**Background**

Workshops that trace faults in vehicle electronics often have to find out whether the diagnostic socket, the wiring behind it or the scan tool is to blame. They need an OBD-II breakout box: a bench-top instrument that sits between the vehicle's 16-pin socket and the tool and gives access to every line. We are a small maker of workshop test equipment with our own assembly, soldering, drilling and test benches. Regular suppliers do sheet metal, castings, mouldings, turned and milled parts, circuit boards, cable sets and catalogue hardware.

**Goals**

- Any of the 16 lines can be cut off from the tool on its own, and the vehicle's side can still be probed.
- The workshop's 2 mm test plugs fit every line.
- The user sees, without an instrument, whether a line is low, high or carrying traffic.
- A separate check tells a sound K-line from a shorted one.
- Battery voltage is shown in steps of 0.1 V.

**Constraints**

- Volume: 2,000 a year.
- Works cost: at most 90 dollars.
- Vehicle and tool connections: SAE J1962 type A.
- Reach: the box lies in view, with at least 0.5 m of free reach to the vehicle and to the tool.
- Supply: 9 to 32 V, which covers a jump start from 24 V. The tool may draw 2 A.
- Load on a signal line: at most 0.1 mA at 12 V.
- Size without what reaches to vehicle and tool: at most 180 mm wide, 135 mm deep and 65 mm high, controls included.
- Mass, complete: at most 700 g.
- Loads: a 50 N pull on either connection, a 150 N hand leaning on the middle of the control face, and 30 N on a test plug.
- Environment: dry workshop or cab, 0 to 60 °C.

---

**What the box has to survive**

The box is used on faulty vehicles, so shorts and reversed supplies are normal events. Whatever carries the tool's 2 A must also carry a fault until a fuse trips. The mechanical cases are a tug on a lead, a hand on the face and a plug pushed home.

**Sixteen lines on one face**

Each line gets a test jack, a switch and two lamps in one column. I set the columns 12.5 mm apart. That leaves 2 mm between the 10.5 mm switch bezels and 1.5 mm between the 11 mm washers behind the jacks.

- One row of sixteen takes 16 x 11 = 176 mm even with the washers touching, and 181 mm with two 2.5 mm walls, over the 180 mm limit.
- Four rows of four, each about 32 mm deep, take 128 mm. With 21 mm of cable gland behind them that is 149 mm, over 135.
- Two mirrored rows of eight fit a 160 x 96 mm face and leave the right end for the voltmeter and the K-line jack with its lamps.

A box that plugs straight into the vehicle would sit under the dashboard, unreadable. I use two captive leads instead, through the rear wall.

**Switches and jacks**

Miniature toggles stand 15 mm or more proud, which would bring the 53 mm high face to 68 mm. Rockers rise about 4.4 mm and snap into standard 13.5 x 8.5 mm cut-outs. The front row is turned half round, so a press toward the middle of the box closes a line in either row. Fifteen rockers are on-off. Line 16, the battery, has an on-off-on type: full supply, nothing, or supply through a 0.5 A fuse for a doubtful tool.

The jacks connect ahead of the rockers, so an open rocker leaves the vehicle's side within reach. They have M6 x 0.75 threads with flats 5.2 mm apart, in holes 5.3 mm across the flats, so they cannot turn as the nut is tightened.

**Lamps that do not load the line**

A lamp fed by the line itself would draw 4 to 5 mA, 40 to 50 times the limit. Comparators on a 5 V supply drive the lamps, behind a divider of 120 and 220 kilohm: at most 12 V / 340 kilohm = 0.035 mA. Green means low and red means high. An idle line between the thresholds is dark, and traffic flickers. The lamps also differ in position, so colour is not the only cue.

The K-line jack has a 1 kilohm pull-up to the battery and thresholds of its own; there green means sound and red means shorted to ground. A bought three-digit module shows the battery voltage.

**The supply path**

A 4 A blade fuse guards pin 16 and opens within ten minutes at 5.4 A. The rockers and jacks behind it are rated 6 A and the leads' headers 7 A. Battery and both grounds have 20 AWG cores. At about 0.033 ohm/m, 1.5 m of battery core drops 2 x 1.5 x 0.033 = 0.1 V at 2 A. The signals have 24 AWG. All sixteen cores go into a 7 mm jacket, which suits a PG9 gland for 4 to 8 mm cable.

Until the main fuse opens, only the wiring limits the current of a reversed supply. The vehicle lead's 0.7 m of battery core, with both grounds in parallel, has 0.7 x 0.033 x 1.5 = 0.035 ohm. At 32 V that lets through up to 32 / 0.035 = 910 A, before the contacts and the vehicle's wiring add their share. Resettable fuses are not rated to break that and could start a fire; the blade fuse is rated to break 1000 A at 32 V. The price is a new fuse after each short, fitted with the cover off, and the vehicle's fuse may blow as well.

A battery clipped to jack 16 bypasses the main fuse, so a second fuse of the same kind sits between that jack and the battery line. Once blown, it leaves the jack dead.

**One board instead of a wiring loom**

Jacks and rockers have 50 tails between them. Wired by hand, that is 50 wires with two ends each. The tails go straight into a two-layer FR-4 board under the face and are soldered there, which serves the cost limit. The price is repair: changing a jack or rocker means unsoldering the lot.

The rocker cases reach 12 mm below the face, and the board's top lies at 12.5 mm. Standard 8 mm spacers then put the lamps 0.8 mm proud. All machine-placed parts, the headers and the two fuse holders are on the underside, open to view with the cover off. The machine-placed parts and the tracks are not in the model yet. The mated lead housings end 16 mm above the floor, which leaves room for the cores to loop.

Fifty tails and 34 lamps cannot be steered in by eye. Two pointed guides hang from the shell and meet a hole and a slot in the board. They centre it within about 0.1 mm before it reaches any tail, and the tails are pointed too.

**Case: plastic, moulded, two pieces**

The jacks' brass nuts clamp on the face through steel washers, so a metal face would short all 17 together unless each had bushes. A die-cast aluminium case with the same 2.5 mm walls would also weigh 141 cm³ x 2.7 = 380 g against 148 g in ABS, and take the box to about 730 g.

The face has 68 openings. Milling them in a stock enclosure costs machine time on every box, while a mould cores them at no extra time. At 2,000 a year I choose moulded ABS for shell and cover, both in plain two-plate tools. The two gland holes lie across the shell's draw. They are drilled in a jig, which saves a slide in the tool. The walls lean 1.5 degrees for release.

**A hand on the face**

Between the rocker cut-outs only 4 mm of face remains, so I do not rely on it to span the box. Two pillars, 19 mm either side of the middle, press on the board. Tubes on the cover stand under it, and a rubber foot sits under each tube. If one pillar takes all 150 N, its 12.7 mm² end sees 12 MPa, against roughly 40 MPa for ABS.

Four posts on the cover meet bosses in the shell's corners. A 0.2 mm gap under the rim makes sure that the screws clamp post on boss. One size of tapping screw, 2.9 x 9.5, holds both board and cover.

**Order of assembly**

1. Fit jacks to the shell from the front, washers and nuts from behind, then rockers from the front. Lay the shell on its face and fit voltmeter and glands.
2. Solder headers, fuse holders and lamps to the board, push the fuses in and test it.
3. Lower the board onto its guides with the meter's wires held outside its edge. Screw it down and solder the tails.
4. Thread the leads through the glands, push the crimped cores into their housings, plug these in and tighten the caps.
5. Test every line, then fit the cover and feet.

**Check against the brief**

- J1962 type A: missed in one point, as the socket leaves out the standard's latch. Before release, the tool's lead must be bought with a socket that has it, which may cost more; supplier and price are still to be found, and the model does not have the latch yet. Each end has the 16 contacts at 4 mm pitch; mating is to be tested.
- Lines cut singly, vehicle's side still open to probing: met in the layout, with 16 rockers and a jack ahead of each; the tracks must follow it.
- 2 mm test plugs: met, 2.0 mm bores.
- Low, high and traffic lamps: to be tested.
- K-line check: missed in one point, as a short to the battery leaves the line high like a sound one. A switched pull-down must be added. Finding a short to ground is to be tested; a broken wire is not found.
- Voltage in 0.1 V steps: met by three digits; accuracy to be tested.
- Signal load: met by calculation, at most 0.035 mA. A K-line patched to its test jack is loaded by the 1 kilohm pull-up on purpose.
- 9 to 32 V: to be tested.
- 2 A to the tool: met by calculation, to be tested at 60 °C. A blade fuse carries three quarters of its rating for long, and that heat takes about a tenth off: 4 x 0.75 x 0.9 = 2.7 A. The tool's 2 A and the box's own draw of about 0.2 A, mostly 17 lamps at 7 mA, make 2.2 A. A resettable fuse that holds 3 A would lose a third in the same heat and leave 2 A for both. The 0.5 A position is limited on purpose.
- Size: met, 162.5 x 119 x 57.7 mm over glands and jack collars, within 180 x 135 x 65.
- Mass: met by calculation, about 0.5 kg with leads against 0.7: case 0.15, board 0.03, bought parts 0.22, cable 0.1.
- Reach: met, about 0.65 m to the vehicle plug and 0.57 m to the tool socket.
- 50 N, 150 N and 30 N: to be tested; only the pillars are worked out above.
- 0 to 60 °C: to be tested. With the K-line jack shorted at 32 V, its pull-up takes 32² / 1000 = 1 W and runs close to its limit in hot air, so it must become a 2 W part. A linear 5 V regulator would add 27 x 0.12 = 3.2 W for the lamps alone; a switching one must be chosen.
- Cost: not costed; parts and labour must be priced against the 90 dollars before release. Soldered panel parts, plain tools, drilled gland holes and catalogue parts serve it.

Risks that stay open:

- A battery clipped to the jacks bypasses the main fuse and needs a fused lead, as only jack 16 has a fuse of its own. That lead is not in the product yet and must be supplied with it.
- From 20 to 60 °C the face grows about 0.26 mm more than the board along a jack row, 0.13 mm at each end. Between rigid ends, a 1.6 mm brass tail free for 4.5 mm would see 3 x 100,000 x 1.6 x 0.13 / 4.5² = 3,100 MPa, far past yield. The face gives a little, but the jacks need thin, springy tails.

Trade-offs I accept:


- A line rocker also snaps in turned half round, which shows when the board will not go on. One put in the supply rocker's cut-out lets the board go on, and only its colour and the final test show the mistake.
- Some screws sit near a wall or in a well and need a slim driver.

design.py (build123d, millimetres) builds the pieces and their assembly, and ends with product, the parts list, where each made piece names the folder of its shop programs. Its other words: bodies: what moves as one, the first standing still; joins: how the copies of a body hold; joints: a tree, each at 0 in the pose drawn; holds_by: the pair that keeps a setting, or hand, or load; stops: copies that meet at the end of a range; cables: drawn only; order: each copy with the way it comes from, and how far; show: about six seconds of the product at work; yearly: how many are made in a year; spec: the ratings, loads, sizes and flows of such a product.

FILE: design.py
"""Inline OBD-II breakout box: a jack, a rocker and two lamps for each of the 16 lines, a voltmeter and a K-line tester."""
from math import copysign, cos, radians, sin, tan

from build123d import *


# Case
LENGTH, WIDTH, CORNER_R, EDGE_R = 160, 96, 3.5, 3
SHELL_H, WALL, INSIDE_R, LEAST_CORNER_R = 47.5, 2.5, 0.65, 1.5
DRAFT, CORE_DRAFT = 1.5, 0.5  # of the walls; of bosses, ribs and wells
FLARE, LEAN = SHELL_H * tan(radians(DRAFT)), tan(radians(CORE_DRAFT))
BOSS_D, BOSS_H, PILOT_D, CLEAR_D, RIB, RIB_H = 5.8, 10, 2.4, 3.5, 1.3, 8
SCREW = (2.9, 9.5, 5.5, 2.4)  # thread, length, head across and high
POSTS = [(x, y) for x in (-69.5, 69.5) for y in (-36, 36)]  # the cover's screws
WELL_D, WELL_WALL = 7, 1.8
LIP, LIP_H, LIP_PLAY, PLAY = 1.5, 3, 0.3, 0.2
SEAM = 0.2  # under the rim, so that the cover's screws always clamp post on boss
POST_H = SHELL_H - WALL - BOSS_H + SEAM
FOOT_D, FOOT_H = 10, 3
RIM_Z = FOOT_H + WALL + SEAM
FACE_Z = RIM_Z + SHELL_H

# Face: lines 1 to 8 in the rear row, 9 to 16 mirrored in the front row; the 17th jack and lamps test a K-line
# A line's left lamp lights green while it is low and its right one red while it is high
LINES = range(1, 17)
FIRST_X, PITCH, JACK_Y, ROCKER_Y, LAMP_Y, LAMP_GAP = -57, 12.5, 32, 18.5, 6.5, 4.5
K_JACK_X, K_GOOD_X, K_SHORT_X = 52.5, 62, 69
COLUMNS = [(FIRST_X + PITCH * i, side) for side in (1, -1) for i in range(8)]
JACKS = [(x, side * JACK_Y) for x, side in COLUMNS] + [(K_JACK_X, -LAMP_Y)]
ROCKERS = [Location((x, side * ROCKER_Y), 90 - 90 * side) for x, side in COLUMNS]
GREEN_LAMPS = [(x - LAMP_GAP / 2, side * LAMP_Y) for x, side in COLUMNS] + [(K_GOOD_X, -LAMP_Y)]
RED_LAMPS = [(x + LAMP_GAP / 2, side * LAMP_Y) for x, side in COLUMNS] + [(K_SHORT_X, -LAMP_Y)]
COLOURS = {"Green": (1, 3, 8, 9, 11, 12, 13, 15), "White": (2, 10), "Black": (4, 5), "Yellow": (6, 14), "Blue": (7, 17), "Red": (16,)}

# Two pillars take a push on the face: boss, board, tube and foot stand in line, whichever way round the cover goes
PILLARS = [(x, 0) for x in (-19, 19)]
PILLAR_D, PILLAR_BORE, TUBE_D, TUBE_BORE = 4.4, 1.8, 8, 5.5
FEET = [(x, y) for x in (-60, 60) for y in (-38, 38)] + PILLARS

# Board
BOARD_L, BOARD_W, BOARD_T, BOARD_CORNER = 148, 74, 1.6, 14
BOARD_Z = FACE_Z - WALL - BOSS_H - BOARD_T
BOARD_SCREWS = [(x, side * y) for x, y in ((-69, 22), (47, 30)) for side in (-1, 1)] + [(69, -22)]
PANEL_HOLE, TAIL_POINT = 2, 0.5  # the pointed tails of jacks and rockers find their holes from 0.7 off
TAIL = WALL + BOSS_H + BOARD_T + 1.5  # leads end so far under the face

# Two pointed guides take the board, in a hole and a slot, before it meets any tail or its lamps meet the face
GUIDES, GUIDE_HOLE, GUIDE_SLOT = [(-50, 0), (60, 0)], 4.3, (5.5, 4.1)
GUIDE_W, GUIDE_H, GUIDE_POINT = 3.8, 19, 4

# Miniature rocker switch, for the standard 13.5 x 8.5 cut-out
BEZEL, BEZEL_H, CUT_OUT, ROCKER_DEPTH = (10.5, 15), 1.8, (8.5, 13.5), 12
BUTTON_W, BUTTON_R, BUTTON_END, BUTTON_DIP, THROW = 7.2, 5.6, 36, 2.7, 15
PIVOT_D, WING_W, WING_T, BARB = 1.6, 5, 0.7, 0.5
TERMINAL = (1.5, 0.6)
ON_OFF, ON_OFF_ON = (0, 4.5), (0, 4.5, -4.5)  # terminals along the case, the common one first
TILTS = [{10: -THROW, 16: 0}.get(n, THROW) for n in LINES]

# Jack for standard 2 mm test plugs
COLLAR_D, COLLAR_H, MOUTH_D, MOUTH_DEPTH, SOCKET_D, BORE = 10, 4.5, 4.8, 1, 3.8, 2
JACK_THREAD, JACK_PITCH, JACK_DEPTH, JACK_HOLE, JACK_NUT = 6, 0.75, 8, 6.1, (8, 2.5)  # M6 x 0.75
JACK_FLATS, HOLE_FLATS, JACK_WASHER = 5.2, 5.3, (6.4, 11, 0.7)  # two flats keep it from turning; washer to DIN 6797 J
BORE_DEPTH, JACK_FLANGE, JACK_TAIL_D = 10, (7.5, 1.2), 1.6

# 3 mm LED
LED_D, LED_HOLE, LED_PROUD = 3, 3.2, 0.8
LED_H, LED_FLANGE, LED_PITCH, LEAD, LEAD_HOLE = 5.3, (3.8, 1), 2.54, 0.5, 0.9
SPACER_D, SPACER_H = 4, WALL + BOSS_H + LED_PROUD - LED_H  # an 8 mm spacer stands each lamp on the board
FUNNEL_D, FUNNEL_H = 4, 0.8  # leads its dome into the face

# Voltmeter module with three flying leads: supply, ground and the voltage to read
METER_AT, DISPLAY, DISPLAY_SUNK = (60, 19), (22.6, 9.5), 0.3
METER_DEPTH, METER_BOARD, METER_EARS, METER_WIRE_D = 7.5, (32.5, 11.5, 1.2), 28, 1.1
METER_SCREW, METER_BOSS_D, METER_PILOT_D, METER_CLEAR_D = (2.2, 6.5, 4.2, 1.8), 4.4, 1.8, 2.4
METER_SCREWS = [(METER_AT[0] + side * METER_EARS / 2, METER_AT[1]) for side in (-1, 1)]

# Bosses under the face: places, diameter, height, hole and its depth
BOSSES = [(POSTS + BOARD_SCREWS, BOSS_D, BOSS_H, PILOT_D, BOSS_H), (METER_SCREWS, METER_BOSS_D, METER_DEPTH - WALL, METER_PILOT_D, 6),
          (PILLARS, PILLAR_D, BOSS_H, PILLAR_BORE, BOSS_H)]

# PG9 cable glands, square to the rear wall
GLAND_X, GLAND_DOWN, GLAND_AF, CABLE_D = 53.5, 20.5, 19, 7
GLAND_HEX, CAP_FROM, CAP_HEX, CAP_BEVEL, DOME_D, DOME_H, FLUTE_GAP = 3, 5, 11, 50, 17, 5, 6
GLAND_THREAD, GLAND_PITCH, GLAND_DEPTH, GLAND_BORE, GLAND_HOLE, GLAND_NUT = 15.2, 1.41, 8, 10, 15.5, (22, 5)
GLANDS = [Location((x, WIDTH / 2 + GLAND_DOWN * tan(radians(DRAFT)), SHELL_H - GLAND_DOWN), (DRAFT - 90, 0, 0)) for x in (-GLAND_X, GLAND_X)]

# Headers under the board: Micro-Fit 3.0 for the vehicle's lead (left) and the tool's, way n for line n, and PH for the voltmeter
HEADERS, METER_HEADER = [(-68.5, 0), (43, 0)], (69.5, 3)
MICRO_FIT = dict(ways=[(x, (3.5 - i) * 3) for x in (-1.5, 1.5) for i in range(8)], pegs=[(2.44, y) for y in (-13.5, 13.5)], pin=0.64, hole=1.02,
                 body=(7.4, 28, 10), offset=-0.3, floor=2.5, mated=17.5)
PH = dict(ways=[(0, (1 - i) * 2) for i in range(3)], pegs=[], pin=0.5, hole=0.75, body=(4.5, 8, 6), offset=0.55, floor=1.5, mated=8)
HEADER_WALL, HOUSING_TIGHT = 0.5, 0.03

# Mini blade fuses in holders under the board: the main one, and one between jack 16 and the battery line
FUSE_AT, FUSE_BODY, FUSE_BLADE, FUSE_BLADES = [(53, -19), (61, -19)], (3.6, 10.9, 8.8), (0.8, 2.8, 7.4), [(0, -4), (0, 4)]
FUSE_HOLDER, FUSE_PIN, FUSE_HOLE, FUSE_PINS = (6.6, 16, 9), 1.2, 1.8, [(x, y) for x in (-1.7, 1.7) for y in (-4.96, 4.96)]

# The leads' cores: 20 AWG for battery and both grounds, 24 AWG for signals
POWER_LINES, POWER_CORE_D, CORE_D = (4, 5, 16), 1.5, 1.1

# Connectors to SAE J1962 type A: two rows of eight at 4 mm, pins 1 to 8 along the wide side, from the left on the socket's face, mirrored on the plug's
NOSE, NOSE_SLOPE, NOSE_R, NOSE_L = (38.5, 15), 15, 2, 12  # nominal, without the standard's latch
SHROUD_L, SHROUD_WALL = 15, 1.6
PIN_PITCH, ROW_GAP, BLADE, PIN_L, GROUND_LEAD = 4, 8.4, (1.5, 0.8), 11, 1.5
KEY, CAVITY, INSERT_L = (20, 2), 2.4, 6
PINS = [((i - 3.5) * PIN_PITCH, side * ROW_GAP / 2) for side in (1, -1) for i in range(8)]
GRIP_R, RECESS, GRIP_RIB, SLOT, SLOT_PITCH, WEB = 2, 0.8, 0.8, 1.5, 4, 3
PLUG = dict(outline=[(0, 21.5), (-23, 21.5), (-26.5, 16.5), (-35, 12.5), (-40, 16.5), (-44.5, 17)], back=-49, thick=21.5,
            label=[(-7, 15.5), (-16.5, 15.5)], pad=[(-25, 7.5), (-40, 4)], ribs=9, relief=(15.5, 9.5, 26), slots=5, pin_mark=-44.5)
SOCKET = dict(outline=[(0, 21.5), (-16.5, 21.5), (-21, 17), (-30.5, 15), (-37, 9.5)], back=-39, thick=19,
              label=[(-5, 15.5), (-14, 15.5)], pad=[(-18.5, 7.5), (-32.5, 3.5)], ribs=6, relief=(12, 9, 14), slots=3, pin_mark=None)
PLUG_AT = Location((-87, 114.5, PLUG["thick"] / 2), 38)
SOCKET_AT = Location((-54, 82.5, SOCKET["thick"] / 2), 41)

JACKET_IN, LOOP_Y, LOOP_Z = 11, 21, 14  # inside the box: the jacket's end, and the cores' slack loop
VEHICLE_LEAD = [(-48, 107, 32), (-44, 143, 29), (-49, 181, 25), (-72, 250, 15), (-128, 295, 6), (-200, 280, 3.5), (-246, 195, 3.5),
                (-260, 140, 3.5), (-247, 94, 3.5), (-207, 62, 3.5), (-170, 60, 7)]
TOOL_LEAD = [(42, 95, 31), (19, 120, 26), (-12, 149, 18), (-47, 171, 10), (-92, 188, 5), (-141, 192, 3.5), (-181, 177, 6), (-211, 142, 10),
             (-223, 101, 13), (-221, 67, 12), (-206, 35, 7), (-161, 20, 3.5), (-120, 32, 6)]

UP, DOWN = (Align.CENTER, Align.CENTER, Align.MIN), (Align.CENTER, Align.CENTER, Align.MAX)


def rim(inset=0):
    """The case's outline at the parting line, so far inside the outer wall."""
    return RectangleRounded(LENGTH + 2 * (FLARE - inset), WIDTH + 2 * (FLARE - inset), max(CORNER_R + FLARE - inset, LEAST_CORNER_R))


def flatted(d, flats):
    """A circle with two flats."""
    with BuildSketch() as section:
        Circle(d / 2)
        Rectangle(flats, 2 * d, mode=Mode.INTERSECT)
    return section.sketch


def shell_body():
    """The shell's outer form, standing on its rim."""
    with BuildPart() as body:
        with BuildSketch():
            add(rim())
        extrude(amount=SHELL_H, taper=DRAFT)
        fillet(body.edges().group_by(Axis.Z)[-1], EDGE_R)
    return body.part


def guide_blade():
    """One of the two crossed blades of a guide, pointed, hanging from the ceiling."""
    flare = 2 * (GUIDE_H - GUIDE_POINT) * LEAN
    with BuildPart() as blade:
        for down, size in ((0, (GUIDE_W + flare, RIB + flare)), (GUIDE_H - GUIDE_POINT, (GUIDE_W, RIB)), (GUIDE_H, (1, 1))):
            with BuildSketch(Plane.XY.offset(-down)):
                Rectangle(*size)
        loft(ruled=True)
    return blade.part


def moulded_shell():
    ceiling = SHELL_H - WALL
    with BuildPart() as shell:
        add(shell_body())
        with BuildSketch():
            add(rim(WALL))
        extrude(amount=ceiling, taper=DRAFT, mode=Mode.SUBTRACT)
        # Ribs tie the corner bosses to the walls
        with BuildSketch(Plane.XY.offset(ceiling - RIB_H)):
            for x, y in POSTS:
                to_end, to_side = copysign((LENGTH - WALL) / 2, x) - x, copysign((WIDTH - WALL) / 2, y) - y
                with Locations((x + to_end / 2, y)):
                    Rectangle(abs(to_end), RIB)
                with Locations((x, y + to_side / 2)):
                    Rectangle(RIB, abs(to_side))
        extrude(amount=RIB_H, taper=-CORE_DRAFT)
        # Bosses for the cover, the board, the voltmeter and the pillars
        for spots, d, high, _, _ in BOSSES:
            with Locations([(x, y, ceiling - high) for x, y in spots]):
                Cone(d / 2, d / 2 + high * LEAN, high, align=UP)
        with Locations([(x, y, ceiling) for x, y in GUIDES]), PolarLocations(0, 2, angular_range=180):
            add(guide_blade())
        fillet(shell.edges().filter_by(Plane.XY).filter_by_position(Axis.Z, ceiling - INSIDE_R, ceiling + INSIDE_R), INSIDE_R)
        for spots, _, high, pilot, deep in BOSSES:
            with Locations([(x, y, ceiling - high) for x, y in spots]):
                Cone(pilot / 2, pilot / 2 - deep * LEAN, deep, align=UP, mode=Mode.SUBTRACT)
        # Openings in the face
        with BuildSketch(Plane.XY.offset(SHELL_H)):
            with Locations(JACKS):
                add(flatted(JACK_HOLE, HOLE_FLATS))
            with Locations(ROCKERS):
                Rectangle(*CUT_OUT)
            with Locations(GREEN_LAMPS + RED_LAMPS):
                Circle(LED_HOLE / 2)
            with Locations(METER_AT):
                Rectangle(DISPLAY[0] + 2 * PLAY, DISPLAY[1] + 2 * PLAY)
        extrude(amount=-WALL - INSIDE_R, mode=Mode.SUBTRACT)
        with Locations([(x, y, ceiling) for x, y in GREEN_LAMPS + RED_LAMPS]):
            Cone(FUNNEL_D / 2, LED_HOLE / 2, FUNNEL_H, align=UP, mode=Mode.SUBTRACT)
    return shell.part


def make_shell():
    with BuildPart() as shell:
        add(moulded_shell())
        with Locations(GLANDS):
            Hole(GLAND_HOLE / 2, 2 * WALL)  # drilled square to the wall
    return shell.part


def make_cover():
    with BuildPart() as cover:
        with BuildSketch():
            add(rim())
        extrude(amount=-WALL, taper=DRAFT)
        fillet(cover.edges().group_by(Axis.Z)[0], WALL / 2)
        with BuildSketch():
            add(rim(WALL + LIP_PLAY))
        extrude(amount=LIP_H, taper=DRAFT)
        with BuildSketch(Plane.XY.offset(LIP_H)):
            add(rim(WALL + LIP_PLAY + LIP))
        extrude(amount=-LIP_H, taper=DRAFT, mode=Mode.SUBTRACT)
        # Hollow posts reach up to the shell's bosses; the screws' heads sit at their ends
        with Locations(POSTS):
            Cone(WELL_D / 2 + WELL_WALL + POST_H * LEAN, WELL_D / 2 + WELL_WALL, POST_H, align=UP)
        # Tubes stand under the board
        high = POST_H - BOARD_T
        with Locations(PILLARS):
            Cone(TUBE_D / 2 + high * LEAN, TUBE_D / 2, high, align=UP)
            Cone(TUBE_BORE / 2 - high * LEAN, TUBE_BORE / 2, high, align=UP, mode=Mode.SUBTRACT)
        fillet(cover.faces().filter_by(Plane.XY).group_by(Axis.Z)[1].sort_by(SortBy.AREA)[-1].edges(), INSIDE_R)
        with Locations([(x, y, POST_H - WELL_WALL) for x, y in POSTS]):
            deep = POST_H - WELL_WALL + WALL
            Cone(WELL_D / 2 + deep * LEAN, WELL_D / 2, deep, align=DOWN, mode=Mode.SUBTRACT)
            fillet(cover.edges(Select.LAST).group_by(Axis.Z)[-1], INSIDE_R)
            Cylinder(CLEAR_D / 2, WELL_WALL, align=UP, mode=Mode.SUBTRACT)
    return cover.part


def terminals(n):
    """Where the terminals of line n's rocker meet the board."""
    return [tuple((ROCKERS[n - 1] * Pos(0, y)).position)[:2] for y in (ON_OFF_ON if n == 16 else ON_OFF)]


def make_board():
    holes = [(CLEAR_D, BOARD_SCREWS), (GUIDE_HOLE, GUIDES[:1]), (PANEL_HOLE, JACKS + [at for n in LINES for at in terminals(n)]),
             (LEAD_HOLE, [(x, y + side * LED_PITCH / 2) for x, y in GREEN_LAMPS + RED_LAMPS for side in (-1, 1)]),
             (FUSE_HOLE, [(x + u, y + v) for x, y in FUSE_AT for u, v in FUSE_PINS]),
             *[(kind["hole"], [(x + u, y + v) for x, y in spots for u, v in kind["ways"] + kind["pegs"]])
               for kind, spots in ((MICRO_FIT, HEADERS), (PH, [METER_HEADER]))]]
    with BuildPart() as board:
        with BuildSketch() as outline:
            Rectangle(BOARD_L, BOARD_W)
            chamfer(outline.vertices(), BOARD_CORNER)
            for d, spots in holes:
                with Locations(spots):
                    Circle(d / 2, mode=Mode.SUBTRACT)
            with Locations(GUIDES[1]):
                SlotOverall(*GUIDE_SLOT, mode=Mode.SUBTRACT)
        extrude(amount=BOARD_T)
    return board.part


def make_rocker_case(pins):  # case and brass terminals as one piece
    wide, long = CUT_OUT[0] - PLAY, CUT_OUT[1] - PLAY
    tip, root = CUT_OUT[1] / 2 + BARB, long / 2 - WING_T
    with BuildPart() as case:
        Box(*BEZEL, BEZEL_H, align=UP)
        chamfer(case.edges().group_by(Axis.Z)[-1], BEZEL_H / 2)
        Box(wide, long, ROCKER_DEPTH, align=DOWN)
        # Sprung wings catch behind the face
        with Locations([(0, side * long / 2, PLAY - WALL) for side in (-1, 1)]):
            Box(wide, 3 * WING_T, ROCKER_DEPTH - WALL - 1, align=DOWN, mode=Mode.SUBTRACT)
        with BuildSketch(Plane.YZ):
            Polygon((root, 0.5 - ROCKER_DEPTH), (root + WING_T, 0.5 - ROCKER_DEPTH), (tip, -WALL), (tip - WING_T, -WALL), align=None)
            mirror(about=Plane.YZ)
        extrude(amount=WING_W / 2, both=True)
        with Locations((0, 0, -BUTTON_R * sin(radians(THROW)))):
            Box(BUTTON_W + PLAY, 2 * BUTTON_R + PLAY, 2 * BEZEL_H, align=UP, mode=Mode.SUBTRACT)
        Cylinder(PIVOT_D / 2 + 0.05, wide, rotation=(0, 90, 0), mode=Mode.SUBTRACT)
        with Locations([(0, y, -ROCKER_DEPTH) for y in pins]):
            Box(*TERMINAL, TAIL - ROCKER_DEPTH, align=DOWN)
        chamfer(case.edges().filter_by(Axis.Y).group_by(Axis.Z)[0], TAIL_POINT)
    return case.part


def make_rocker_button():
    y, z = BUTTON_R * cos(radians(BUTTON_END)), BUTTON_R * sin(radians(BUTTON_END))
    with BuildPart() as button:
        with BuildSketch(Plane.YZ):
            with BuildLine():
                Line((-BUTTON_R, 0), (BUTTON_R, 0))
                RadiusArc((y, z), (BUTTON_R, 0), BUTTON_R)
                ThreePointArc((y, z), (0, BUTTON_DIP), (-y, z))
                RadiusArc((-BUTTON_R, 0), (-y, z), BUTTON_R)
            make_face()
        extrude(amount=BUTTON_W / 2, both=True)
        Cylinder(PIVOT_D / 2, BUTTON_W + 1, rotation=(0, 90, 0))
    return button.part


def jack_body():
    """The brass body of a jack, with the flange that its collar is moulded over."""
    with BuildPart() as body:
        Cylinder(SOCKET_D / 2, COLLAR_H - MOUTH_DEPTH, align=UP)
        with Locations((0, 0, JACK_FLANGE[1])):
            Cylinder(JACK_FLANGE[0] / 2, JACK_FLANGE[1], align=UP)
        extrude(flatted(JACK_THREAD, JACK_FLATS), amount=-JACK_DEPTH)
        Cylinder(JACK_TAIL_D / 2, TAIL, align=DOWN)
        chamfer(body.edges().sort_by(Axis.Z)[0], TAIL_POINT)
    return body.part


def make_collar():
    with BuildPart() as collar:
        Cylinder(COLLAR_D / 2, COLLAR_H, align=UP)
        fillet(collar.edges().sort_by(Axis.Z)[-1], 0.6)
        with Locations((0, 0, COLLAR_H)):
            Hole(MOUTH_D / 2, MOUTH_DEPTH)
        add(jack_body(), mode=Mode.SUBTRACT)
    return collar.part


def make_jack_socket():
    with BuildPart() as socket:
        add(jack_body())
        with Locations((0, 0, COLLAR_H - MOUTH_DEPTH)):
            CounterSinkHole(BORE / 2, BORE / 2 + 0.2, BORE_DEPTH)
    return socket.part


def make_nut(thread, flats, high):
    with BuildPart() as nut:
        with BuildSketch():
            RegularPolygon(flats / 2, 6, major_radius=False)
            Circle(thread / 2, mode=Mode.SUBTRACT)
        extrude(amount=-high)
    return nut.part


def make_jack_washer():
    bore, d, thick = JACK_WASHER
    with BuildPart() as washer:
        Cylinder(d / 2, thick, align=DOWN)
        Hole(bore / 2)
    return washer.part


def make_led():
    dome, foot = LED_PROUD - LED_D / 2, LED_PROUD - LED_H
    with BuildPart() as led:
        with BuildSketch(Plane.XZ):
            with BuildLine():
                Polyline((0, LED_PROUD), (0, foot), (LED_D / 2, foot), (LED_D / 2, dome))
                RadiusArc((0, LED_PROUD), (LED_D / 2, dome), LED_D / 2)
            make_face()
        revolve()
        with Locations((0, 0, foot)):
            Cylinder(LED_FLANGE[0] / 2, LED_FLANGE[1], align=UP)
            with GridLocations(0, LED_PITCH, 1, 2):
                Box(LEAD, LEAD, TAIL + foot, align=DOWN)
    return led.part


def make_led_spacer():
    with BuildPart() as spacer:
        Cylinder(SPACER_D / 2, SPACER_H, align=UP)
        with GridLocations(0, LED_PITCH, 1, 2):
            Hole(LEAD_HOLE / 2)
    return spacer.part


def make_meter_board():
    with BuildPart() as meter:
        Box(*METER_BOARD, align=DOWN)
        with GridLocations(METER_EARS, 0, 2, 1):
            Hole(METER_CLEAR_D / 2)
    return meter.part


def make_meter_display():
    with BuildPart() as display:
        Box(*DISPLAY, METER_DEPTH - DISPLAY_SUNK, align=UP)
    return display.part

def make_gland():  # body, cap, clamping fingers and rubber sleeve as one piece
    with BuildPart() as gland:
        with BuildSketch(Plane.XY.offset(CAP_FROM)) as cap:
            RegularPolygon(GLAND_AF / 2, 6, major_radius=False)
            fillet(cap.vertices(), 2)
            with PolarLocations(GLAND_AF / 2, 6, start_angle=30), GridLocations(0, FLUTE_GAP, 1, 2):
                Circle(0.4, mode=Mode.SUBTRACT)
        extrude(amount=CAP_HEX)
        # The cap's corners are bevelled toward its dome
        with Locations((0, 0, CAP_FROM + CAP_HEX)):
            Cone(DOME_D / 2 + CAP_HEX * tan(radians(CAP_BEVEL)), DOME_D / 2, CAP_HEX, align=DOWN, mode=Mode.INTERSECT)
            Cylinder(DOME_D / 2, DOME_H, align=UP)
        fillet(gland.edges().sort_by(Axis.Z)[-1], DOME_H - 1)
        with BuildSketch():
            RegularPolygon(GLAND_AF / 2, 6, major_radius=False)
        extrude(amount=GLAND_HEX)
        with Locations((0, 0, -GLAND_DEPTH)):
            Cylinder(GLAND_THREAD / 2, GLAND_DEPTH + CAP_FROM, align=UP)
            Cylinder(GLAND_BORE / 2, GLAND_DEPTH + CAP_FROM, align=UP, mode=Mode.SUBTRACT)
        Hole(CABLE_D / 2)  # the sleeve, closed on the jacket
    return gland.part

def make_header(ways, pegs, pin, body, offset, floor, **_):
    with BuildPart() as header:  # body, pegs and brass pins as one piece
        with Locations((offset, 0, 0)):
            Box(*body, align=DOWN)
        with Locations((offset, 0, -floor)):
            Box(body[0] - 2 * HEADER_WALL, body[1] - 2 * HEADER_WALL, body[2], align=DOWN, mode=Mode.SUBTRACT)
        with Locations(ways + pegs):
            Box(pin, pin, BOARD_T + 1.6, align=UP)
        with Locations(ways):
            Box(pin, pin, body[2] - 1, align=DOWN)
    return header.part


def make_wire_housing(ways, pin, body, offset, floor, mated, **_):
    with BuildPart() as housing:
        with Locations((offset, 0, -floor)):
            Box(body[0] - 2 * HEADER_WALL + HOUSING_TIGHT, body[1] - 2 * HEADER_WALL + HOUSING_TIGHT, mated - floor, align=DOWN)
        with Locations([(x, y, -mated) for x, y in ways]):
            Box(pin, pin, mated, align=UP, mode=Mode.SUBTRACT)
            Cylinder(POWER_CORE_D / 2, 2, align=UP, mode=Mode.SUBTRACT)
    return housing.part


def make_fuse_holder():
    with BuildPart() as holder:  # body, springs and pins as one piece
        Box(*FUSE_HOLDER, align=DOWN)
        with Locations(FUSE_PINS):
            Box(FUSE_PIN, FUSE_PIN, BOARD_T + 1.6, align=UP)
        with Locations([(x, y, -FUSE_HOLDER[2]) for x, y in FUSE_BLADES]):
            Box(FUSE_BLADE[0] - HOUSING_TIGHT, FUSE_BLADE[1] + PLAY, FUSE_BLADE[2] + PLAY, align=UP, mode=Mode.SUBTRACT)
    return holder.part


def make_fuse():
    with BuildPart() as fuse:  # body and blades as one piece
        Box(*FUSE_BODY, align=DOWN)
        with Locations(FUSE_BLADES):
            Box(*FUSE_BLADE, align=UP)
    return fuse.part


def j1962(grow=0):
    """The section of the socket's nose, wide side up, grown all round."""
    with BuildSketch() as section:
        Trapezoid(*NOSE, 90 - NOSE_SLOPE, rotation=180)
        fillet(section.vertices(), NOSE_R)
        if grow:
            offset(amount=grow)
    return section.sketch


def make_grip(grow, outline, back, thick, label, pad, ribs, relief, slots, pin_mark):
    """An overmoulded grip with its bend relief; its insert points along +x."""
    root_d, end_d, long = relief
    both = lambda half: half + [(x, -y) for x, y in reversed(half)]
    with BuildPart() as grip:
        with BuildSketch() as plan:
            with BuildLine():
                Polyline(both(outline[::-1]))
                ThreePointArc(outline[-1], (back, 0), (outline[-1][0], -outline[-1][1]))
            make_face()
            fillet(plan.vertices().filter_by(lambda v: v.X < 0), GRIP_R + 0.5)
        extrude(amount=thick / 2, both=True)
        fillet(grip.edges().filter_by(Plane.XY).filter_by(lambda e: e.center().X < -1), GRIP_R)
        # The label's field and the ribbed thumb pad, on both faces
        for face in (Plane.XY.offset(thick / 2), Plane.XY.offset(-thick / 2)):
            with BuildSketch(face) as fields:
                Polygon(both(label), align=None)
                Polygon(both(pad), align=None)
                fillet(fields.vertices(), 1)
                if pin_mark:
                    with Locations((pin_mark, 0)):
                        Circle(0.8)
            extrude(amount=RECESS, both=True, mode=Mode.SUBTRACT)
            with BuildSketch(face):
                Polygon(both(pad), align=None)
                offset(amount=-RECESS)
                with Locations(((pad[0][0] + pad[1][0]) / 2, 0)), GridLocations((pad[0][0] - pad[1][0]) / (ribs + 1), 0, ribs, 1):
                    Rectangle(GRIP_RIB, 2 * pad[0][1], mode=Mode.SUBTRACT)
            extrude(amount=1.5 * RECESS, both=True, mode=Mode.SUBTRACT)
        with Locations(Plane.YZ.offset(back - long)):
            Cone(end_d / 2, root_d / 2, long + 2, align=UP)
            Cylinder(CABLE_D / 2, long, align=UP, mode=Mode.SUBTRACT)
        for i in range(slots):
            with BuildSketch(Plane.YZ.offset(back - long + SLOT_PITCH * (i + 1))):
                Circle(root_d / 2)
                Circle(CABLE_D / 2 + 0.6, mode=Mode.SUBTRACT)
                Rectangle(WEB, root_d + 1, rotation=90 * i, mode=Mode.SUBTRACT)
            extrude(amount=-SLOT, mode=Mode.SUBTRACT)
        with BuildSketch(Plane.YZ):
            add(j1962(grow))
        extrude(amount=-INSERT_L, mode=Mode.SUBTRACT)
    return grip.part


def make_plug_shroud():
    with BuildPart() as shroud:
        with BuildSketch(Plane.YZ.offset(-INSERT_L)):
            add(j1962(PLAY + SHROUD_WALL))
        extrude(amount=INSERT_L + SHROUD_L)
        with BuildSketch(Plane.YZ.offset(SHROUD_L)):
            add(j1962(PLAY))
            Rectangle(*KEY, mode=Mode.SUBTRACT)
        extrude(amount=-SHROUD_L, mode=Mode.SUBTRACT)
        with BuildSketch(Plane.YZ.offset(SHROUD_L)):
            Rectangle(*KEY)
        extrude(amount=PIN_L - SHROUD_L, mode=Mode.SUBTRACT)
        with BuildSketch(Plane.YZ), Locations(PINS):
            Rectangle(*BLADE)
        extrude(amount=-INSERT_L, mode=Mode.SUBTRACT)
    return shroud.part


def make_plug_pin():
    with BuildPart() as pin:
        with BuildSketch(Plane.YZ.offset(-INSERT_L)):
            Rectangle(*BLADE)
        extrude(amount=INSERT_L + PIN_L)
        chamfer(pin.edges().group_by(Axis.X)[-1], 0.25)
    return pin.part


def make_socket_nose():
    with BuildPart() as nose:
        with BuildSketch(Plane.YZ.offset(-INSERT_L)):
            add(j1962())
        extrude(amount=INSERT_L + NOSE_L)
        chamfer(nose.edges().group_by(Axis.X)[-1], 0.4)
        with BuildSketch(Plane.YZ.offset(NOSE_L)):
            Rectangle(KEY[0] + 2 * PLAY, KEY[1] + 2 * PLAY)
            with Locations(PINS):
                Rectangle(CAVITY, CAVITY)
        extrude(amount=-NOSE_L, mode=Mode.SUBTRACT)
    return nose.part


def make_socket_contact():
    with BuildPart() as contact:
        with BuildSketch(Plane.YZ):
            Rectangle(CAVITY, CAVITY)
            Rectangle(BLADE[0] + PLAY, BLADE[1], mode=Mode.SUBTRACT)
        extrude(amount=NOSE_L - 1)
    return contact.part


def make_screw(d, long, head_d, head_h):
    with BuildPart() as screw:
        Cylinder(head_d / 2, head_h, align=UP)
        fillet(screw.edges().sort_by(Axis.Z)[-1], 0.4 * head_h)
        Cylinder(d / 2, long - 0.8 * d, align=DOWN)
        with Locations((0, 0, -long)):
            Cone(0.1 * d, d / 2, 0.8 * d, align=UP)
        with Locations((0, 0, head_h)), PolarLocations(0, 2, angular_range=180):
            Box(d, d / 5, head_h / 2, align=DOWN, mode=Mode.SUBTRACT)
    return screw.part


def make_foot():
    with BuildPart() as foot:
        Cone(FOOT_D / 2 - 0.8, FOOT_D / 2, FOOT_H, align=DOWN)
    return foot.part


FACE, RIM, FLOOR, UNDER = Pos(Z=FACE_Z), Pos(Z=RIM_Z), Pos(Z=RIM_Z - SEAM), Pos(Z=BOARD_Z)

if __name__ == "__main__":
    case, button, collar, socket, led = make_rocker_case(ON_OFF), make_rocker_button(), make_collar(), make_jack_socket(), make_led()
    jack_nut, gland_nut = make_nut(JACK_THREAD, *JACK_NUT), make_nut(GLAND_THREAD, *GLAND_NUT)
    washer, spacer, header, housing = make_jack_washer(), make_led_spacer(), make_header(**MICRO_FIT), make_wire_housing(**MICRO_FIT)
    gland, pin, contact = make_gland(), make_plug_pin(), make_socket_contact()
    fuse_holder, fuse = make_fuse_holder(), make_fuse()
    screw, meter_screw, foot = Rot(X=180) * make_screw(*SCREW), Rot(X=180) * make_screw(*METER_SCREW), make_foot()
    collars = lambda colour: [FACE * Pos(JACKS[n - 1]) * collar for n in COLOURS[colour]]
    assembly = Compound(children=[
        RIM * make_shell(),  # Shell-1
        FLOOR * make_cover(),  # Cover-1
        UNDER * make_board(),  # Board-1
        *[FACE * at * case for at in ROCKERS[:-1]],  # Rocker case
        *[FACE * at * Rot(X=tilt) * button for at, tilt in zip(ROCKERS[:-1], TILTS)],  # Rocker button
        FACE * ROCKERS[-1] * make_rocker_case(ON_OFF_ON),  # Supply rocker case-1
        FACE * ROCKERS[-1] * Rot(X=TILTS[-1]) * button,  # Supply rocker button-1
        *collars("Green"),  # Green collar
        *collars("White"),  # White collar
        *collars("Black"),  # Black collar
        *collars("Yellow"),  # Yellow collar
        *collars("Blue"),  # Blue collar
        *collars("Red"),  # Red collar
        *[FACE * Pos(at) * socket for at in JACKS],  # Jack socket
        *[FACE * Pos(*at, -WALL) * washer for at in JACKS],  # Jack washer
        *[FACE * Pos(*at, -WALL - JACK_WASHER[2]) * jack_nut for at in JACKS],  # Jack nut
        *[FACE * Pos(at) * led for at in GREEN_LAMPS],  # Green LED
        *[FACE * Pos(at) * led for at in RED_LAMPS],  # Red LED
        *[UNDER * Pos(*at, BOARD_T) * spacer for at in GREEN_LAMPS + RED_LAMPS],  # LED spacer
        FACE * Pos(*METER_AT, -METER_DEPTH) * make_meter_board(),  # Voltmeter-1
        FACE * Pos(*METER_AT, -METER_DEPTH) * make_meter_display(),  # Voltmeter display-1
        *[FACE * Pos(*at, -METER_DEPTH - METER_BOARD[2]) * meter_screw for at in METER_SCREWS],  # Meter screw
        *[RIM * at * gland for at in GLANDS],  # Gland
        *[RIM * at * Pos(Z=-WALL * cos(radians(DRAFT))) * gland_nut for at in GLANDS],  # Gland nut
        *[UNDER * Pos(at) * header for at in HEADERS],  # Header
        *[UNDER * Pos(at) * housing for at in HEADERS],  # Wire housing
        UNDER * Pos(METER_HEADER) * make_header(**PH),  # Meter header-1
        UNDER * Pos(METER_HEADER) * make_wire_housing(**PH),  # Meter housing-1
        *[UNDER * Pos(at) * fuse_holder for at in FUSE_AT],  # Fuse holder
        *[UNDER * Pos(*at, -FUSE_HOLDER[2]) * fuse for at in FUSE_AT],  # Fuse
        *[UNDER * Pos(at) * screw for at in BOARD_SCREWS],  # Board screw
        *[FLOOR * Pos(*at, POST_H - WELL_WALL) * screw for at in POSTS],  # Cover screw
        *[Pos(*at, FOOT_H) * foot for at in FEET],  # Foot
        PLUG_AT * make_grip(PLAY + SHROUD_WALL, **PLUG),  # Plug grip-1
        PLUG_AT * make_plug_shroud(),  # Plug shroud-1
        *[PLUG_AT * Pos(GROUND_LEAD * (n in (4, 5)), -y, z) * pin for n, (y, z) in zip(LINES, PINS)],  # Plug pin
        SOCKET_AT * make_grip(0, **SOCKET),  # Socket grip-1
        SOCKET_AT * make_socket_nose(),  # Socket nose-1
        *[SOCKET_AT * Pos(0, *at) * contact for at in PINS],  # Socket contact
    ])


def copies(name, count):
    return [f"{name}-{n + 1}" for n in range(count)]


def on_axis(place, *point, axis):
    """A cable's point in the frame of a gland or connector, with its direction there."""
    at = (place * Pos(*point)).position
    return ["box", list(at), list((place * Pos(Vector(point) + Vector(axis))).position - at)]


def lead(gland, spots, place, grip):
    """A lead's PVC jacket: out through its gland, over the bench and into the connector's bend relief."""
    start = [on_axis(RIM * gland, 0, 0, z, axis=(0, 0, 1)) for z in (-JACKET_IN, CAP_FROM + CAP_HEX + DOME_H)]
    end = [on_axis(place, x, 0, 0, axis=(1, 0, 0)) for x in (grip["back"] - grip["relief"][2], grip["back"])]
    line = [start[-1][1], *spots, end[0][1]]
    middle = [["box", b, list((Vector(c) - Vector(a)).normalized())] for a, b, c in zip(line, line[1:], line[2:])]
    return {"d": CABLE_D, "finish": "black plastic", "through": start + middle + end}


def into(header, way, kind):
    """Where a wire rises into its way of a housing."""
    return ["box", [header[0] + way[0], header[1] + way[1], BOARD_Z - kind["mated"]], [0, 0, 1]]


def cores(gland, header):
    """A lead's 16 cores: from the end of the jacket, in a slack loop, up into the wire housing."""
    hues = 2 * ("brown", "red", "orange", "yellow", "green", "blue", "grey", "white")  # the second eight are striped
    pitch = (CORE_D + POWER_CORE_D) / 2
    bundle = [((i % 4 - 1.5) * pitch, (i // 4 - 1.5) * pitch) for i in range(len(LINES))]
    return [{"d": POWER_CORE_D if n in POWER_LINES else CORE_D, "finish": f"{hue} plastic",
             "through": [on_axis(RIM * gland, u, v, -JACKET_IN, axis=(0, 0, -1)),
                         ["box", [(header[0] + gland.position.X) / 2 + u, LOOP_Y, LOOP_Z - v], [0, -1, -0.3]], into(header, way, MICRO_FIT)]}
            for n, hue, (u, v), way in zip(LINES, hues, bundle, MICRO_FIT["ways"])]


def meter_wires():
    """The voltmeter's three leads: from its rim, round the board's right edge and up into their housing."""
    edge, z = BOARD_L / 2 + 2, FACE_Z - METER_DEPTH - METER_BOARD[2] / 2
    return [{"d": METER_WIRE_D, "finish": f"{hue} plastic",
             "through": [["box", [METER_AT[0] + v, METER_AT[1] - METER_BOARD[1] / 2, z], [0, -1, 0]],
                         ["box", [edge - 6, METER_HEADER[1] + v, z + 1], [1, 0, 0]], ["box", [edge, METER_HEADER[1] + v, BOARD_Z], [0, 0, -1]],
                         ["box", [edge, METER_HEADER[1] + v, BOARD_Z - PH["mated"] - 3], [0, 0, -1]], into(METER_HEADER, (u, v), PH)]}
            for hue, (u, v) in zip(("red", "black", "yellow"), PH["ways"])]


CASES, BUTTONS = copies("Rocker case", 15) + ["Supply rocker case-1"], copies("Rocker button", 15) + ["Supply rocker button-1"]
COLLARS = [name for colour, lines in COLOURS.items() for name in copies(f"{colour} collar", len(lines))]
LEDS = copies("Green LED", 17) + copies("Red LED", 17)
BOARD_HEADERS, HOUSINGS = copies("Header", 2) + ["Meter header-1"], copies("Wire housing", 2) + ["Meter housing-1"]
HOLDERS, FUSES = copies("Fuse holder", len(FUSE_AT)), copies("Fuse", len(FUSE_AT))
ROCKER, SUPPLY_ROCKER = "miniature rocker switch 15 x 10.5, on-off, 6 A", "miniature rocker switch 15 x 10.5, on-off-on, 6 A"
JACK, METER = "2 mm panel test socket with two flats, 60 V 6 A", "three-wire voltmeter module, 3 digits, 5 V supply, reads to 100 V"
MALE, FEMALE = "J1962 male plug moulded on a 16-core lead", "J1962 female socket moulded on a 16-core lead"
BLACK, GREY = "#1c1c1e plastic", "#3c3e42 plastic"
ABOVE, BELOW = {"from": [0, 0, 1], "travel": 25}, {"from": [0, 0, -1], "travel": 60}
OUTWARD = Vector(0, cos(radians(DRAFT)), sin(radians(DRAFT)))


def thread(male, d, pitch, start, end):
    return [{"male": male, "d": d, "pitch": pitch, "from": [0, 0, start], "to": [0, 0, end]}]


product = {
    "name": "OBD-II breakout box",
    "yearly": 2000,
    "pieces": {
        "Shell": {"folder": "shell", "material": "ABS", "finish": GREY},
        "Cover": {"folder": "cover", "material": "ABS", "finish": GREY},
        "Board": {"folder": "board", "material": "FR4", "finish": "green plastic"},
        "Rocker case": {"bought": ROCKER, "material": "PA6", "finish": BLACK, "grams": 1.5},
        "Rocker button": {"bought": ROCKER, "material": "PA6", "finish": "#d8262e plastic", "grams": 0.3},
        "Supply rocker case": {"bought": SUPPLY_ROCKER, "material": "PA6", "finish": BLACK, "grams": 1.7},
        "Supply rocker button": {"bought": SUPPLY_ROCKER, "material": "PA6", "finish": BLACK, "grams": 0.3},
        **{f"{colour} collar": {"bought": JACK, "material": "ABS", "finish": f"{hue} plastic", "grams": 0.3}
           for colour, hue in zip(COLOURS, ("#12b070", "#f2f2f2", "#2a2a2c", "#f0e04a", "#2f8cdc", "#d83a50"))},
        "Jack socket": {"bought": JACK, "material": "brass C360", "finish": "nickel", "grams": 2.1,
                        "threads": thread(True, JACK_THREAD, JACK_PITCH, 0, -JACK_DEPTH)},
        "Jack nut": {"bought": "panel nut M6 x 0.75, 8 across flats", "material": "brass C360", "finish": "nickel", "grams": 0.6,
                     "threads": thread(False, JACK_THREAD, JACK_PITCH, 0, -JACK_NUT[1])},
        "Jack washer": {"bought": "toothed lock washer DIN 6797 J 6.4", "material": "spring steel", "finish": "zinc steel", "grams": 0.3},
        "Green LED": {"bought": "green low-current LED, 3 mm milky lens, 2 V 7 mA", "material": "acrylic", "finish": "white plastic", "grams": 0.15},
        "Red LED": {"bought": "red low-current LED, 3 mm milky lens, 2 V 7 mA", "material": "acrylic", "finish": "white plastic", "grams": 0.15},
        "LED spacer": {"bought": "LED spacer 4 x 8", "material": "PA6", "finish": BLACK, "grams": 0.1},
        "Voltmeter": {"bought": METER, "material": "FR4", "finish": "green plastic", "grams": 1.5},
        "Voltmeter display": {"bought": METER, "material": "PC", "finish": "white plastic", "grams": 2},
        "Meter screw": {"bought": "TAPPING 2.2x6.5"},
        "Gland": {"bought": "cable gland PG9, for 4 to 8 mm", "material": "PA6", "finish": BLACK, "grams": 6,
                  "threads": thread(True, GLAND_THREAD, GLAND_PITCH, 0, -GLAND_DEPTH)},
        "Gland nut": {"bought": "locknut PG9", "material": "PA6", "finish": BLACK, "grams": 0.8,
                      "threads": thread(False, GLAND_THREAD, GLAND_PITCH, 0, -GLAND_NUT[1])},
        "Header": {"bought": "Micro-Fit 3.0 header, 2 x 8 ways, 7 A", "material": "PA6", "finish": BLACK, "grams": 2.5},
        "Wire housing": {"bought": "Micro-Fit 3.0 crimp housing with contacts, 2 x 8 ways, 7 A", "material": "PA6", "finish": BLACK, "grams": 4},
        "Meter header": {"bought": "PH header, 3 ways at 2 mm, 2 A", "material": "PA6", "finish": "white plastic", "grams": 0.2},
        "Meter housing": {"bought": "PH crimp housing with contacts, 3 ways at 2 mm, 2 A", "material": "PA6", "finish": "white plastic", "grams": 0.2},
        "Fuse holder": {"bought": "board holder for a mini blade fuse, 4 pins", "material": "PA6", "finish": BLACK, "grams": 1.5},
        "Fuse": {"bought": "mini blade fuse, 4 A, 32 V DC, breaks 1000 A", "material": "PC", "finish": "#f2a0b8 plastic", "grams": 0.6},
        "Board screw": {"bought": "TAPPING 2.9x9.5"},
        "Cover screw": {"bought": "TAPPING 2.9x9.5"},
        "Foot": {"bought": "FOOT 10x3"},
        "Plug grip": {"bought": MALE, "material": "PVC", "finish": GREY, "grams": 40},
        "Plug shroud": {"bought": MALE, "material": "PA6", "finish": GREY, "grams": 8},
        "Plug pin": {"bought": MALE, "material": "brass C260", "finish": "nickel", "grams": 0.2},
        "Socket grip": {"bought": FEMALE, "material": "PVC", "finish": GREY, "grams": 28},
        "Socket nose": {"bought": FEMALE, "material": "PA6", "finish": BLACK, "grams": 8},
        "Socket contact": {"bought": FEMALE, "material": "phosphor bronze", "finish": "nickel", "grams": 0.2},
    },
    "bodies": {"box": ["Shell-1"], **{f"rocker {n}": [name] for n, name in zip(LINES, BUTTONS)}},
    "joins": [*[[name, "Shell-1", "snap"] for name in CASES],
              *[[name, "Board-1", "solder"] for name in CASES + LEDS + copies("Jack socket", 17) + BOARD_HEADERS + HOLDERS],
              ["Voltmeter display-1", "Voltmeter-1", "solder"],
              *[[*pair, "press"] for pair in zip(FUSES, HOLDERS)],  # the holder's springs grip the blades
              *[[*pair, "press"] for pair in zip(HOUSINGS, BOARD_HEADERS)],  # plugged in: contact springs and a latch hold it
              *[[name, "Cover-1", "glue"] for name in copies("Foot", len(FEET))]],  # self-adhesive
    "joints": [{"name": f"line {n}", "type": "hinge", "on": "box", "moves": f"rocker {n}", "at": list((FACE * at).position), "axis": [-side, 0, 0],
                "range": [tilt - THROW, tilt + THROW], "holds_by": [BUTTONS[n - 1], CASES[n - 1]]}
               for n, at, (_, side), tilt in zip(LINES, ROCKERS, COLUMNS, TILTS)],
    "stops": [{"joint": f"line {n}", "at": tilt + end, "between": [BUTTONS[n - 1], CASES[n - 1]]} for n, tilt in zip(LINES, TILTS) for end in (-THROW, THROW)],

    "cables": [lead(GLANDS[0], VEHICLE_LEAD, PLUG_AT, PLUG), lead(GLANDS[1], TOOL_LEAD, SOCKET_AT, SOCKET),
               *cores(GLANDS[0], HEADERS[0]), *cores(GLANDS[1], HEADERS[1]), *meter_wires()],
    "order": [
        {"put": ["Shell-1"]},
        {"put": COLLARS + copies("Jack socket", 17), **ABOVE},
        {"put": copies("Jack washer", 17), **BELOW},
        {"put": copies("Jack nut", 17), **BELOW},
        {"put": CASES + BUTTONS, **ABOVE},
        {"put": ["Voltmeter-1", "Voltmeter display-1"], **BELOW},
        {"put": copies("Meter screw", 2), **BELOW},
        {"put": copies("Gland", 2), "from": list(OUTWARD), "travel": 20},
        {"put": copies("Gland nut", 2), "path": [list(OUTWARD * -7), [0, 0, -50]]},
        {"group": "board", "steps": [{"put": ["Board-1"]}, {"put": BOARD_HEADERS + HOLDERS, **BELOW},
                                     {"put": copies("LED spacer", len(LEDS)), **ABOVE}, {"put": LEDS, **ABOVE},
                                     {"put": FUSES, **BELOW}]},
        {"put": ["@board"], **BELOW},  # on its guides, with the voltmeter's leads held outside its edge
        {"put": copies("Board screw", len(BOARD_SCREWS)), **BELOW},
        {"put": ["Plug grip-1", "Plug shroud-1", *copies("Plug pin", 16)], **ABOVE},
        {"put": ["Socket grip-1", "Socket nose-1", *copies("Socket contact", 16)], "from": [1, 1, 0], "travel": 80},
        {"put": HOUSINGS, **BELOW},
        {"put": ["Cover-1"], **BELOW},
        {"put": copies("Cover screw", 4), **BELOW},
        {"put": copies("Foot", len(FEET)), **BELOW},
    ],
    "show": [{"light": True, "seconds": 1}, {"move": {"line 16": THROW}, "seconds": 0.8}, {"move": {"line 10": -2 * THROW}, "seconds": 0.8},
             {"move": {"line 6": 2 * THROW, "line 14": 2 * THROW}, "seconds": 0.8}, {"move": {"line 7": 2 * THROW}, "seconds": 0.8},
             {"move": {"line 6": 0, "line 7": 0, "line 14": 0}, "seconds": 0.8}, {"move": {"line 16": -THROW}, "seconds": 1}],
    # A pull on each lead, a hand that leans on the face, and a test plug pushed home
    "spec": {"volts": 12, "loads": [*[{"on": name, "newtons": 50, "way": [0, 1, 0]} for name in copies("Gland", 2)],
                                    {"on": "Shell-1", "newtons": 150, "way": [0, 0, -1], "at": [0, 0, FACE_Z]},
                                    {"on": "Jack socket-5", "newtons": 30, "way": [0, 0, -1]}]},
}
